**Hand-over after the visit to the farm-supply chain**

The customer sells to cattle keepers and hoof trimmers. They want a small pair of end cutting pincers for nipping back overgrown horn. The same tool gets used for cutting soft wire and for cutting or pulling thin nails. They expect to take 50,000 a year.

The shop price is about 20 euros, so we have 6 euros to make it, packing excluded. They ask for no standard.

What they need:

- It goes in the belt pouch they already sell, 220 mm deep and 65 mm wide inside.
- No more than 400 g, because it hangs on the belt all day.
- An easy squeeze of 300 N must give at least 1,200 N at the cutting edges.
- A full grip of 500 N must leave nothing bent, wherever along the edges the work sits. They want 50,000 such cuts from a tool.
- The edges open at least 15 mm, to get round thick horn.
- Edges at least 22 mm long, so that a hoof takes few bites.
- Closed, the edges meet with no more than 0.1 mm of gap anywhere, or hair and thin wire hang on.
- The closed handles measure no more than 60 mm across, for smaller hands.
- At least 100 mm of each handle is soft to hold. The covering must stay put under a 300 N pull with wet hands.
- Shop colours: dark green handles with a narrow black band at the end nearest the head. The band must not wear off.

The tool works in wet barns, in dung and in frost. Users rinse their tools and wipe them with oil. It will be dropped on concrete. People often open it with both hands and then squeeze with one.

The designer's answer:

**What the squeeze does to the tool**

The brief asks for a force ratio of at least 4 in a tool that fits a 220 mm pouch. I make it 211 mm over all, which leaves 9 mm of the pouch above the handles. With the edges 32 mm in front of the pivot and the hand 145 mm behind it, the ratio is 145 / 32 = 4.5. An easy squeeze of 300 N then gives 1,360 N.

The full grip sizes the steel. 500 N × 4.5 gives about 2,270 N at the edges, and the pivot carries the sum, 2,770 N. The worst place for the work is one end of the edges, where the force also twists the jaw.

**One lever pair, and how long the jaws are**

A compound linkage would give more force, but it needs extra links and pivots, which 6 euros will not carry. I keep two crossed levers on one pivot.

Shorter jaws would also raise the force. At 25 mm from the pivot the ratio is 5.8, but the same swing of 35.5° opens the edges only 15.2 mm, with almost no slack on the 15 mm asked. At 32 mm they open 2 × 32 × sin 17.75° = 19.5 mm. The force for a broad hand comes from the handles instead. On a tool 199 mm long such a hand, wholly on the grip, centres near 125 mm and gives only 1,170 N. The handles are 12 mm longer than that, so it centres near 137 mm: 300 N × 137 / 32 = 1,280 N. Friction in the oiled pivot takes about 1,580 N × 0.15 × 4.2 mm = 1 N·m, or 30 N at the edges. A hand 70 mm wide, wholly on the grip, centres at 143 mm, so the 145 mm still covers the full grip. The swing ends when each jaw's root meets the hollow in front of the other half's shoulder. Closing ends when the edges meet.

**A flat joint and one forging for both halves**

The halves could be stepped at the joint, so that both handles lie in one plane. Each would then need a milled pocket with curved walls. I leave the joint face as one plane from the neck to the grip, and the mate is the same forging turned over. One die set makes 100,000 halves a year, and only the pivot bore differs. The price is that the handles' mid-planes lie 6 mm apart across the tool's thickness, so a full grip tends to roll it in the hand with 500 N × 6 mm = 3 N·m.

Cutting the halves from plate loses too. The jaw is 19 mm wide and the arm 6 mm thick, so most of the plate would become chips. Drop forging from 20 mm bar puts the metal where it is needed.

**Arm, neck and steel**

Each millimetre of arm thickness adds about 40 g to the pair. At 8 mm the tool would pass the 400 g limit; at 6 mm it weighs 335 g.

With the work in the middle of the edges, the neck beside the window sees 2,270 N × 21 mm over a section modulus of about 155 mm³, or roughly 310 MPa. At the far end of the edges the force acts 12.5 mm from the arm's mid-plane and adds a 28 N·m twist. I estimate a peak of up to 900 MPa there, still to be tested.

Carbon steel hardened only at the edge has a body that yields below 400 MPa, so it would bend. I choose 42CrMo4, quenched in oil and tempered to 40 to 44 HRC, with about 1,100 MPa yield. The window's corner has a 9 mm radius, and the joint face sweeps up into the jaw's root with 3 mm.

**Edges that cut and a crown that rolls**

The edges are 19 mm long, not the 22 mm asked. At 22 mm the twisting force would sit 14 mm off the arm's mid-plane, 12% more, and could take about half of the margin left in the neck. I keep the margin for now, so this miss stays open. For the 22 mm the neck must be widened to carry 500 N × 145 / 32 × 14 mm = 32 N·m of twist, by an amount to be worked out.

Each edge has an included angle of 84°. That is blunt and costs force, but it puts plenty of steel behind the edge when it meets a nail. The edges are induction hardened to 56 HRC. Closed, they bear on lands 0.15 mm wide: 2,270 N / (19 × 0.15 mm²) is about 800 MPa if they overlap fully, well within what steel of that hardness bears. Side play can leave less overlap, and the pressure for that case has yet to be worked out.

The long inner bevel pushes the offcut into the window. The outer bevel is only 1.5 mm wide across the crown, so the rounded crown starts close to the edge and the user can roll a nail out over it.

**A pivot that cannot be riveted tight**

A screw and nut could be adjusted, but they are two pieces and can work loose. A plain rivet would clamp the joint as its second head forms. I use a shoulder rivet of C10C. Its 8.45 mm journal turns in the moving half's 8.5 mm bore, and its shoulder bears on the fixed half. The journal is 6.03 mm long and the arm 6 mm thick, which leaves 0.03 mm of end play once the tail is headed.

The 6 mm tail carries 2,770 N / 28.3 mm² = 98 MPa in shear. The rivet's heads stand about 8 mm from the joint plane and the jaw's cheeks 9.5 mm, so the heads do not touch a bench the tool lies on.

**Two colours that cannot wear off**

A printed band would rub away, and a two-colour moulding needs a dearer tool. I mould two plain TPE sleeves. The black one is 12 mm long, and the green one covers its rear half, so 6 mm of black shows. Both are smaller than the handle by 0.2 mm a side at its widest line, so they follow the forging's scatter. Both are glued. Ribs in the green sleeve sit in three pairs of notches forged into the handle. Over about 3,300 mm² of glue, a 300 N pull is 0.1 MPa.

**What the processes ask of the shape**

- **Forging:** the dies part 2.5 mm above the joint face, with 7° of draft on the arm. The forging carries 1 mm of stock on the joint face and the rivet seat, and 1.5 mm on each cheek.
- **Machining:** the body is hardened before it is cut, so the fits do not move afterwards. To hold the cost, the joint face is milled only to 28 mm behind the pivot, where the halves cross, and the handle stays as forged.
- **Rivet:** cold headed; one grinding plunge then sets journal, shoulder and head together.
- **Grips:** injection moulded on steel cores.

Nothing is bought finished except the glue and the oil.

**Putting it together**

1. Lay the fixed half down with its joint face up, and cross the moving half on it.
2. Drop the rivet in from above until its shoulder bears, and spin the tail over to a depth stop.
3. Oil the joint, check the closed edges against a light, and hone them to each other.
4. Glue the black sleeve, then the green one, onto each dry handle.

**Check against the brief**

- **Pouch, 220 × 65 mm:** met; 211 mm long and 56 mm wide at the head.
- **Mass, 400 g:** met; 335 g.
- **1,200 N from 300 N:** not shown; I get about 1,250 N after friction, with a broad hand at the rear of the grips. That is 4% in hand on an assumed friction and hand width, so it must be measured before release, and the handles lengthened if it falls short. The squeeze must centre at least 132 mm behind the pivot; a hand further forward gets less.
- **Nothing bent at 500 N:** missed at the very end of the edges, where the rivet's corners yield locally. The rivet needs a stronger steel that can still be headed cold, chosen once the stress there is worked out. The halves should hold, which is to be tested.
- **50,000 full-grip cuts:** to be tested. I estimate 90,000 near the end of the edges. The joint's play must be checked after that test.
- **Opening, 15 mm:** met; 19.5 mm. The handles then span about 140 mm over the grips at the hand, so it takes two hands to open fully. At 15 mm they still span about 120 mm; whether one hand can squeeze from there must be tried with smaller hands, and the handles brought closer if it can't.
- **Edge length, 22 mm:** missed; 19 mm.
- **Gap, 0.1 mm:** to be tested on every tool. I estimate 0.12 mm of side play at the edges and 0.2 mm at worst, which is more than the land's width, so honing matters. Play alone opens no gap, as the squeeze seats the rivet in its bore and presses the edges together, so each tool must be honed and checked squeezed shut.
- **Closed handles, 60 mm:** met; 53 mm over the grips.
- **Soft length, 100 mm:** met; 122 mm.
- **Grip pull, 300 N:** to be tested, with the chosen TPE and glue.
- **Colours:** met; the band is solid black.
- **6 euros:** not costed; forging, heat treatment, machining, rivet, grips and assembly must be priced before release.

Other weak spots:

- The neck depends on the heat treatment, so each lot of forgings needs a hardness test before machining.
- The crown stands 1.4 mm in front of the edges, so a cut leaves a short stub.
- Medium hard 2 mm wire needs an estimated 2,800 N, or 620 N of grip. The tool should not be sold for it. The forces for soft wire and thin nails are still to be worked out, for the thickest the customer names, and then tested.
- The bare steel rusts if it is not oiled.
- Oil swells many TPEs. A grade and a glue that stand oil, dung and frost have to be chosen, and the bond tested in all three.
- Drops on concrete, also in frost, are to be tested; the hard edges may chip.

I have yet to put the 22 mm edges, the wider neck and the new rivet steel into the model that follows. All three hold up its release.

design.py (build123d, millimetres) builds the pieces and their assembly, and ends with product, the parts list, where each made piece names the folder of its shop programs. Its other words: bodies: what moves as one, the first standing still; joins: how the copies of a body hold; joints: a tree, each at 0 in the pose drawn; holds_by: the pair that keeps a setting, or hand, or load; stops: copies that meet at the end of a range; order: each copy with the way it comes from, and how far; show: about six seconds of the product at work; stands: false if it is held, hung or bolted down; set: formed after fitting; yearly: how many are made in a year; spec: the ratings, loads, sizes and flows of such a product; tolerances: datums, sizes and fits that matter, by piece.

FILE: design.py
from functools import cache

from build123d import *


# Both halves are the same forging. Its origin is on the rivet's axis, in the joint face; the handle points to +y and
# the outer face looks up. An outline is a list of corners (x, y, radius).
body_hrc, edge_hrc = (40, 44), 56
arm_t = 6
parting, die_draft = 2.5, 7  # the dies part this far above the joint face
edge_r, joint_edge_r, corner_r = 1.8, 0.8, 1.5  # on the arm's outer face, on its joint face, on the jaw
stock, cheek_stock = 1, 1.5  # forged on and cut off again
stock_to = 28  # the joint face is milled only where the halves cross; beyond, it is forged to size
boss_r = 10.5
shoulder = [(-23.8, 5, 2.3), (-13, 3.7, 12), (-7.5, -8.8, boss_r)]
neck = [(13, -15.2, 9), (13, -27, 2.5), (25, -25.5, 4), (29.5, -13.5, 11), (16, -4.2, 16)]  # eased in the window's corner
shank = [(7.5, 7.9, boss_r), (-8.2, 17, 10)]
handle_tip = [(-16.7, 171, 12), (-21.2, 180.5, 2.8), (-25.2, 171, 12)]  # inside the grip
arm_outline = shoulder + neck + shank + handle_tip
recess_at, recess_angle = (-17.3, 37), 91
recess_l, recess_w, recess_depth, recess_draft = 35, 7, 0.7, 30
handle = Location((-20.2, 147, parting), 2)  # on the handle's centre line, its y along it
notch_r, notch_waist, notch_pitch, notch_pairs = 3, 8.4, 8, 3  # in the handle's edges, for the grip's ribs

# The jaw narrows from the parting to a cheek on each side. On the joint side its root rises to a terrace.
jaw_outline = [(-2.5, -35.5, 3), (16, -34.5, 26), (28.5, -25.5, 12), (27.5, -13.2, 4.5),
               (14.5, -13.2, 3), (12.8, -22.5, 5), (-2.5, -26.7, 3)]
cheek_outline = [(-1, -33.9, 2), (13.7, -31.9, 28), (25.4, -24, 8), (25.5, -16.6, 2.8),
                 (19.5, -16.6, 2.2), (18.6, -24.2, 5), (-1, -29.3, 2)]
root_outline = [(10, -13, 1.5), (14.2, -16, 4), (14.2, -25, 2), (25.5, -25, 3), (27.8, -13.8, 9), (13.5, -3.9, 4.5)]
terrace_outline = [(14.7, -13.5, 1.5), (17.7, -15.5, 3.5), (17.7, -24, 2), (24, -24, 2), (26, -14, 6), (17.5, -9, 3)]
cheek_foot = (21, -15)  # where each cheek blends into the face behind it
crown_outline = [(0, -33.5, 0), (15.5, -32.7, 28), (27.5, -25, 11), (29, -5, 0), (0, -5, 0)]  # milled, not belt ground
root_at, root_r, root_fillet = (21.5, -16.5), 8.5, 3  # the joint face sweeps up into the root
edge_y, edge_l = -32, 19
bevel, bevel_l = 42, 14  # on each side of the cutting edge
land = 0.15  # between the bevels, on which the closed edges bear

pivot_d, tail_d = 8.5, 6  # reamed bores of the moving and of the fixed half
mouth = 0.3  # chamfer at both ends of the bores
pivot_play, end_play = 0.05, 0.03
head_d, head_h, head_r = 11.5, 2, 0.5
seat_d = head_d  # pad on the forging that is faced flush for the rivet's head
under_head_r = 0.25  # also in the shoulder's corner
set_head_d, set_head_h = 9, 2

inner_from, outer_from = 56, 62
inner_to = 68
layer = 0.7  # the black layer stands this far above the steel, the green one twice as far
stretch = 0.2  # a side, by which the sleeves are smaller than the handle
vent_d = 2  # in the tip: it lets the air out, and the pin that forms it steadies the mould's core

opening = 35.5  # until the hollow of each shoulder meets the root of the other jaw
squeeze = 500  # newtons, a hand's full grip
far = 400  # size of the cutting sketches


def outline(corners, z=0):
    with BuildSketch(Plane.XY.offset(z)) as sketch:
        Polygon(*[(x, y) for x, y, r in corners], align=None)
        for x, y, r in corners:
            if r:
                fillet(sketch.vertices().sort_by_distance((x, y))[0], r)
    return sketch.sketch


def top_rim(part):
    return part.faces().sort_by(Axis.Z)[-1].edges()


def bottom_rim(part):
    return part.faces().sort_by(Axis.Z)[0].edges()


def notches():
    with BuildSketch(Plane(handle)) as sketch, GridLocations(notch_waist + 2 * notch_r, notch_pitch, 2, notch_pairs):
        Circle(notch_r)
    return sketch.sketch


@cache
def forging():
    """A half as it leaves the trimming press."""
    with BuildPart() as outer_side:
        extrude(outline(arm_outline, parting), arm_t - parting)
        draft(outer_side.faces().filter_by(Axis.Z, reverse=True), Plane.XY.offset(parting), die_draft)
        fillet(top_rim(outer_side), edge_r)
        with BuildSketch(Plane.XY.offset(arm_t)), Locations(recess_at):
            SlotOverall(recess_l, recess_w, rotation=recess_angle)
        extrude(amount=-recess_depth, taper=recess_draft, mode=Mode.SUBTRACT)
        with BuildSketch(Plane.XY.offset(arm_t)):
            Circle(seat_d / 2)
        extrude(amount=stock, taper=recess_draft)
    with BuildPart() as joint_side:
        extrude(outline(arm_outline, parting), -parting)
        draft(joint_side.faces().filter_by(Axis.Z, reverse=True), Plane.XY.offset(parting), -die_draft)
        fillet(bottom_rim(joint_side), joint_edge_r)
        with BuildSketch():
            make_face(bottom_rim(joint_side))
            with Locations(root_at):
                Rectangle(far, stock_to - root_at[1], align=(Align.CENTER, Align.MIN), mode=Mode.INTERSECT)
                Circle(root_r + root_fillet, mode=Mode.SUBTRACT)
        extrude(amount=-stock, taper=recess_draft)
    with BuildPart() as jaw:
        for side in (1, -1):
            loft([outline(jaw_outline, parting), outline(cheek_outline, side * (edge_l / 2 + cheek_stock))], ruled=True)
        fillet(top_rim(jaw) + bottom_rim(jaw), corner_r)
    with BuildPart() as root:
        loft([outline(root_outline), outline(terrace_outline, -arm_t)], ruled=True)
        fillet(bottom_rim(root), corner_r)
    with BuildPart() as blank:
        add(jaw.part)
        for side, foot in ((-1, root), (1, outer_side)):
            add(foot.part)
            fillet(blank.edges().sort_by_distance((*cheek_foot, side * arm_t))[0], corner_r)
        add(joint_side.part)
        extrude(notches(), arm_t, both=True, taper=-die_draft, mode=Mode.SUBTRACT)
    return blank.part


@cache
def half(bore):
    """The forging with its joint face, cheeks, crown, bevels, seat and bore cut."""
    with BuildPart() as joint_cut:
        with BuildSketch(), Locations(root_at):
            Rectangle(far, far, align=(Align.MAX, Align.MIN))
            Circle(root_r, mode=Mode.SUBTRACT)
        extrude(amount=-edge_l)
        fillet(top_rim(joint_cut).filter_by(GeomType.CIRCLE), root_fillet)
    with BuildPart() as part:
        add(forging())
        add(joint_cut.part, mode=Mode.SUBTRACT)
        split(bisect_by=Plane.XY.offset(edge_l / 2), keep=Keep.BOTTOM)
        split(bisect_by=Plane.XY.offset(-edge_l / 2), keep=Keep.TOP)
        with BuildSketch():
            with Locations((0, root_at[1])):
                Rectangle(far, far, align=(Align.CENTER, Align.MAX))
            add(outline(crown_outline), mode=Mode.SUBTRACT)
            for side, face in ((1, Align.MIN), (-1, Align.MAX)):
                with Locations((0, edge_y + side * land / 2)):
                    Rectangle(2 * bevel_l, bevel_l / 2, rotation=side * bevel, align=(Align.CENTER, face))
        extrude(amount=edge_l, both=True, mode=Mode.SUBTRACT)
        with BuildSketch(Plane.XY.offset(arm_t)):
            Circle(seat_d / 2)
        extrude(amount=stock, mode=Mode.SUBTRACT)
        with Locations(Plane.XY.offset(arm_t), Plane.YX):
            CounterSinkHole(bore / 2, bore / 2 + mouth, counter_sink_angle=90)
    return part.part


def make_moving_half():
    return half(pivot_d)


def make_fixed_half():
    return half(tail_d)


def make_rivet():
    """Its shoulder bears on the fixed half at z = 0, so that spinning the lower head cannot clamp the moving half."""
    up, down = (Align.CENTER, Align.CENTER, Align.MIN), (Align.CENTER, Align.CENTER, Align.MAX)
    with BuildPart() as part:
        Cylinder((pivot_d - pivot_play) / 2, arm_t + end_play, align=up)
        with Locations((0, 0, arm_t + end_play)):
            Cylinder(head_d / 2, head_h, align=up)
        Cylinder(tail_d / 2, arm_t, align=down)
        with Locations((0, 0, -arm_t)):
            Cylinder(set_head_d / 2, set_head_h, align=down)
        fillet(top_rim(part) + bottom_rim(part), head_r)
        for z in (arm_t + end_play, 0, -arm_t):
            fillet(part.edges().filter_by(GeomType.CIRCLE).sort_by_distance((0, 0, z))[0], under_head_r)
    return part.part


@cache
def dip(wall, start, end=far):
    """The handle from y = start to y = end, grown by wall."""
    with BuildPart() as part:
        with BuildSketch(Plane.XY.offset(-wall)):
            add(outline(arm_outline))
            offset(amount=wall)
        extrude(amount=arm_t + 2 * wall)
        fillet(top_rim(part), edge_r + wall)
        fillet(bottom_rim(part), joint_edge_r + wall)
        with Locations((0, start)):
            Box(far, end - start, far, align=(Align.CENTER, Align.MIN, Align.CENTER), mode=Mode.INTERSECT)
    return part.part


def make_inner_grip():
    with BuildPart() as part:
        add(dip(layer, inner_from, inner_to))
        add(dip(-stretch, inner_from), mode=Mode.SUBTRACT)
    return part.part


def make_outer_grip():
    with BuildPart() as bore:
        add([dip(-stretch, inner_from), dip(layer, inner_from, inner_to)])
        extrude(notches(), arm_t, both=True, mode=Mode.SUBTRACT)
        with Locations(handle):
            Cylinder(vent_d / 2, far, rotation=(90, 0, 0))
    with BuildPart() as part:
        add(dip(2 * layer, outer_from))
        add(bore.part, mode=Mode.SUBTRACT)
    return part.part


pivot = (0, 0, edge_l / 2)

if __name__ == "__main__":
    upper, lower = Location(pivot), Location(pivot, (0, 180, 0))
    inner_grip, outer_grip = make_inner_grip(), make_outer_grip()
    assembly = Compound(children=[
        lower * make_fixed_half(),  # Fixed half-1
        upper * make_moving_half(),  # Moving half-1
        upper * make_rivet(),  # Rivet-1
        *[place * inner_grip for place in (lower, upper)],  # Inner grip
        *[place * outer_grip for place in (lower, upper)],  # Outer grip
    ])

lean_x, lean_y, _ = handle.y_axis.direction
under_head = (head_d + pivot_d) / 4  # a radius at which the rivet's head bears
product = {
    "name": "End cutting pincers",
    "yearly": 50000,
    "pieces": {
        "Fixed half": {"folder": "fixed_half", "material": "alloy steel 42CrMo4", "finish": "steel"},
        "Moving half": {"folder": "moving_half", "material": "alloy steel 42CrMo4", "finish": "steel"},
        "Rivet": {"folder": "rivet", "material": "cold-heading steel C10C", "finish": "steel", "set": True},
        "Inner grip": {"folder": "inner_grip", "material": "TPE", "finish": "black plastic"},
        "Outer grip": {"folder": "outer_grip", "material": "TPE", "finish": "#1a5c40 plastic"},
    },
    "bodies": {"fixed": ["Fixed half-1", "Rivet-1", "Inner grip-1", "Outer grip-1"],
               "moving": ["Moving half-1", "Inner grip-2", "Outer grip-2"]},
    "joins": [["Rivet-1", "Fixed half-1", "stake"],
              ["Inner grip-1", "Fixed half-1", "glue"], ["Outer grip-1", "Fixed half-1", "glue"],
              ["Inner grip-2", "Moving half-1", "glue"], ["Outer grip-2", "Moving half-1", "glue"]],
    "joints": [{"name": "open", "type": "hinge", "on": "fixed", "moves": "moving", "at": pivot, "axis": [0, 0, 1],
                "range": [0, opening], "holds_by": "hand"}],
    "stops": [{"joint": "open", "at": at, "between": ["Moving half-1", "Fixed half-1"]} for at in (0, opening)],
    # After riveting, the closed edges are checked against a light and honed to each other; then the grips go on
    "order": [{"put": ["Fixed half-1"]},
              {"put": ["Moving half-1"], "from": [0, 0, 1], "travel": 25},
              {"put": ["Rivet-1"], "from": [0, 0, 1], "travel": 20},
              *[{"put": [f"{grip}-{copy}"], "from": [side * lean_x, lean_y, 0], "travel": 127}
                for copy, side in ((1, -1), (2, 1)) for grip in ("Inner grip", "Outer grip")]],
    "show": [{"move": {"open": opening}, "seconds": 1.5}, {"move": {"open": 0}, "seconds": 1.5}] * 2,
    "stands": False,  # held in the hand
    # The journal's length and the moving half's thickness keep the end play between 0.01 and 0.05
    "tolerances": {"Rivet": {"datums": [[under_head, 0, arm_t + end_play]],
                             "features": [{"at": [(pivot_d + tail_d) / 4, 0, 0], "place": 0.01}]},
                   "Moving half": {"datums": [[under_head, 0, 0], [pivot_d / 2, 0, parting]],
                                   "features": [{"at": [under_head, 0, arm_t], "place": 0.01},
                                                {"at": [pivot_d / 2, 0, parting], "size": "H9"}]}},
    "spec": {"size": [None, 211, None], "grams": 335, "loads": [{"joint": "open", "newtons": squeeze}]},
}
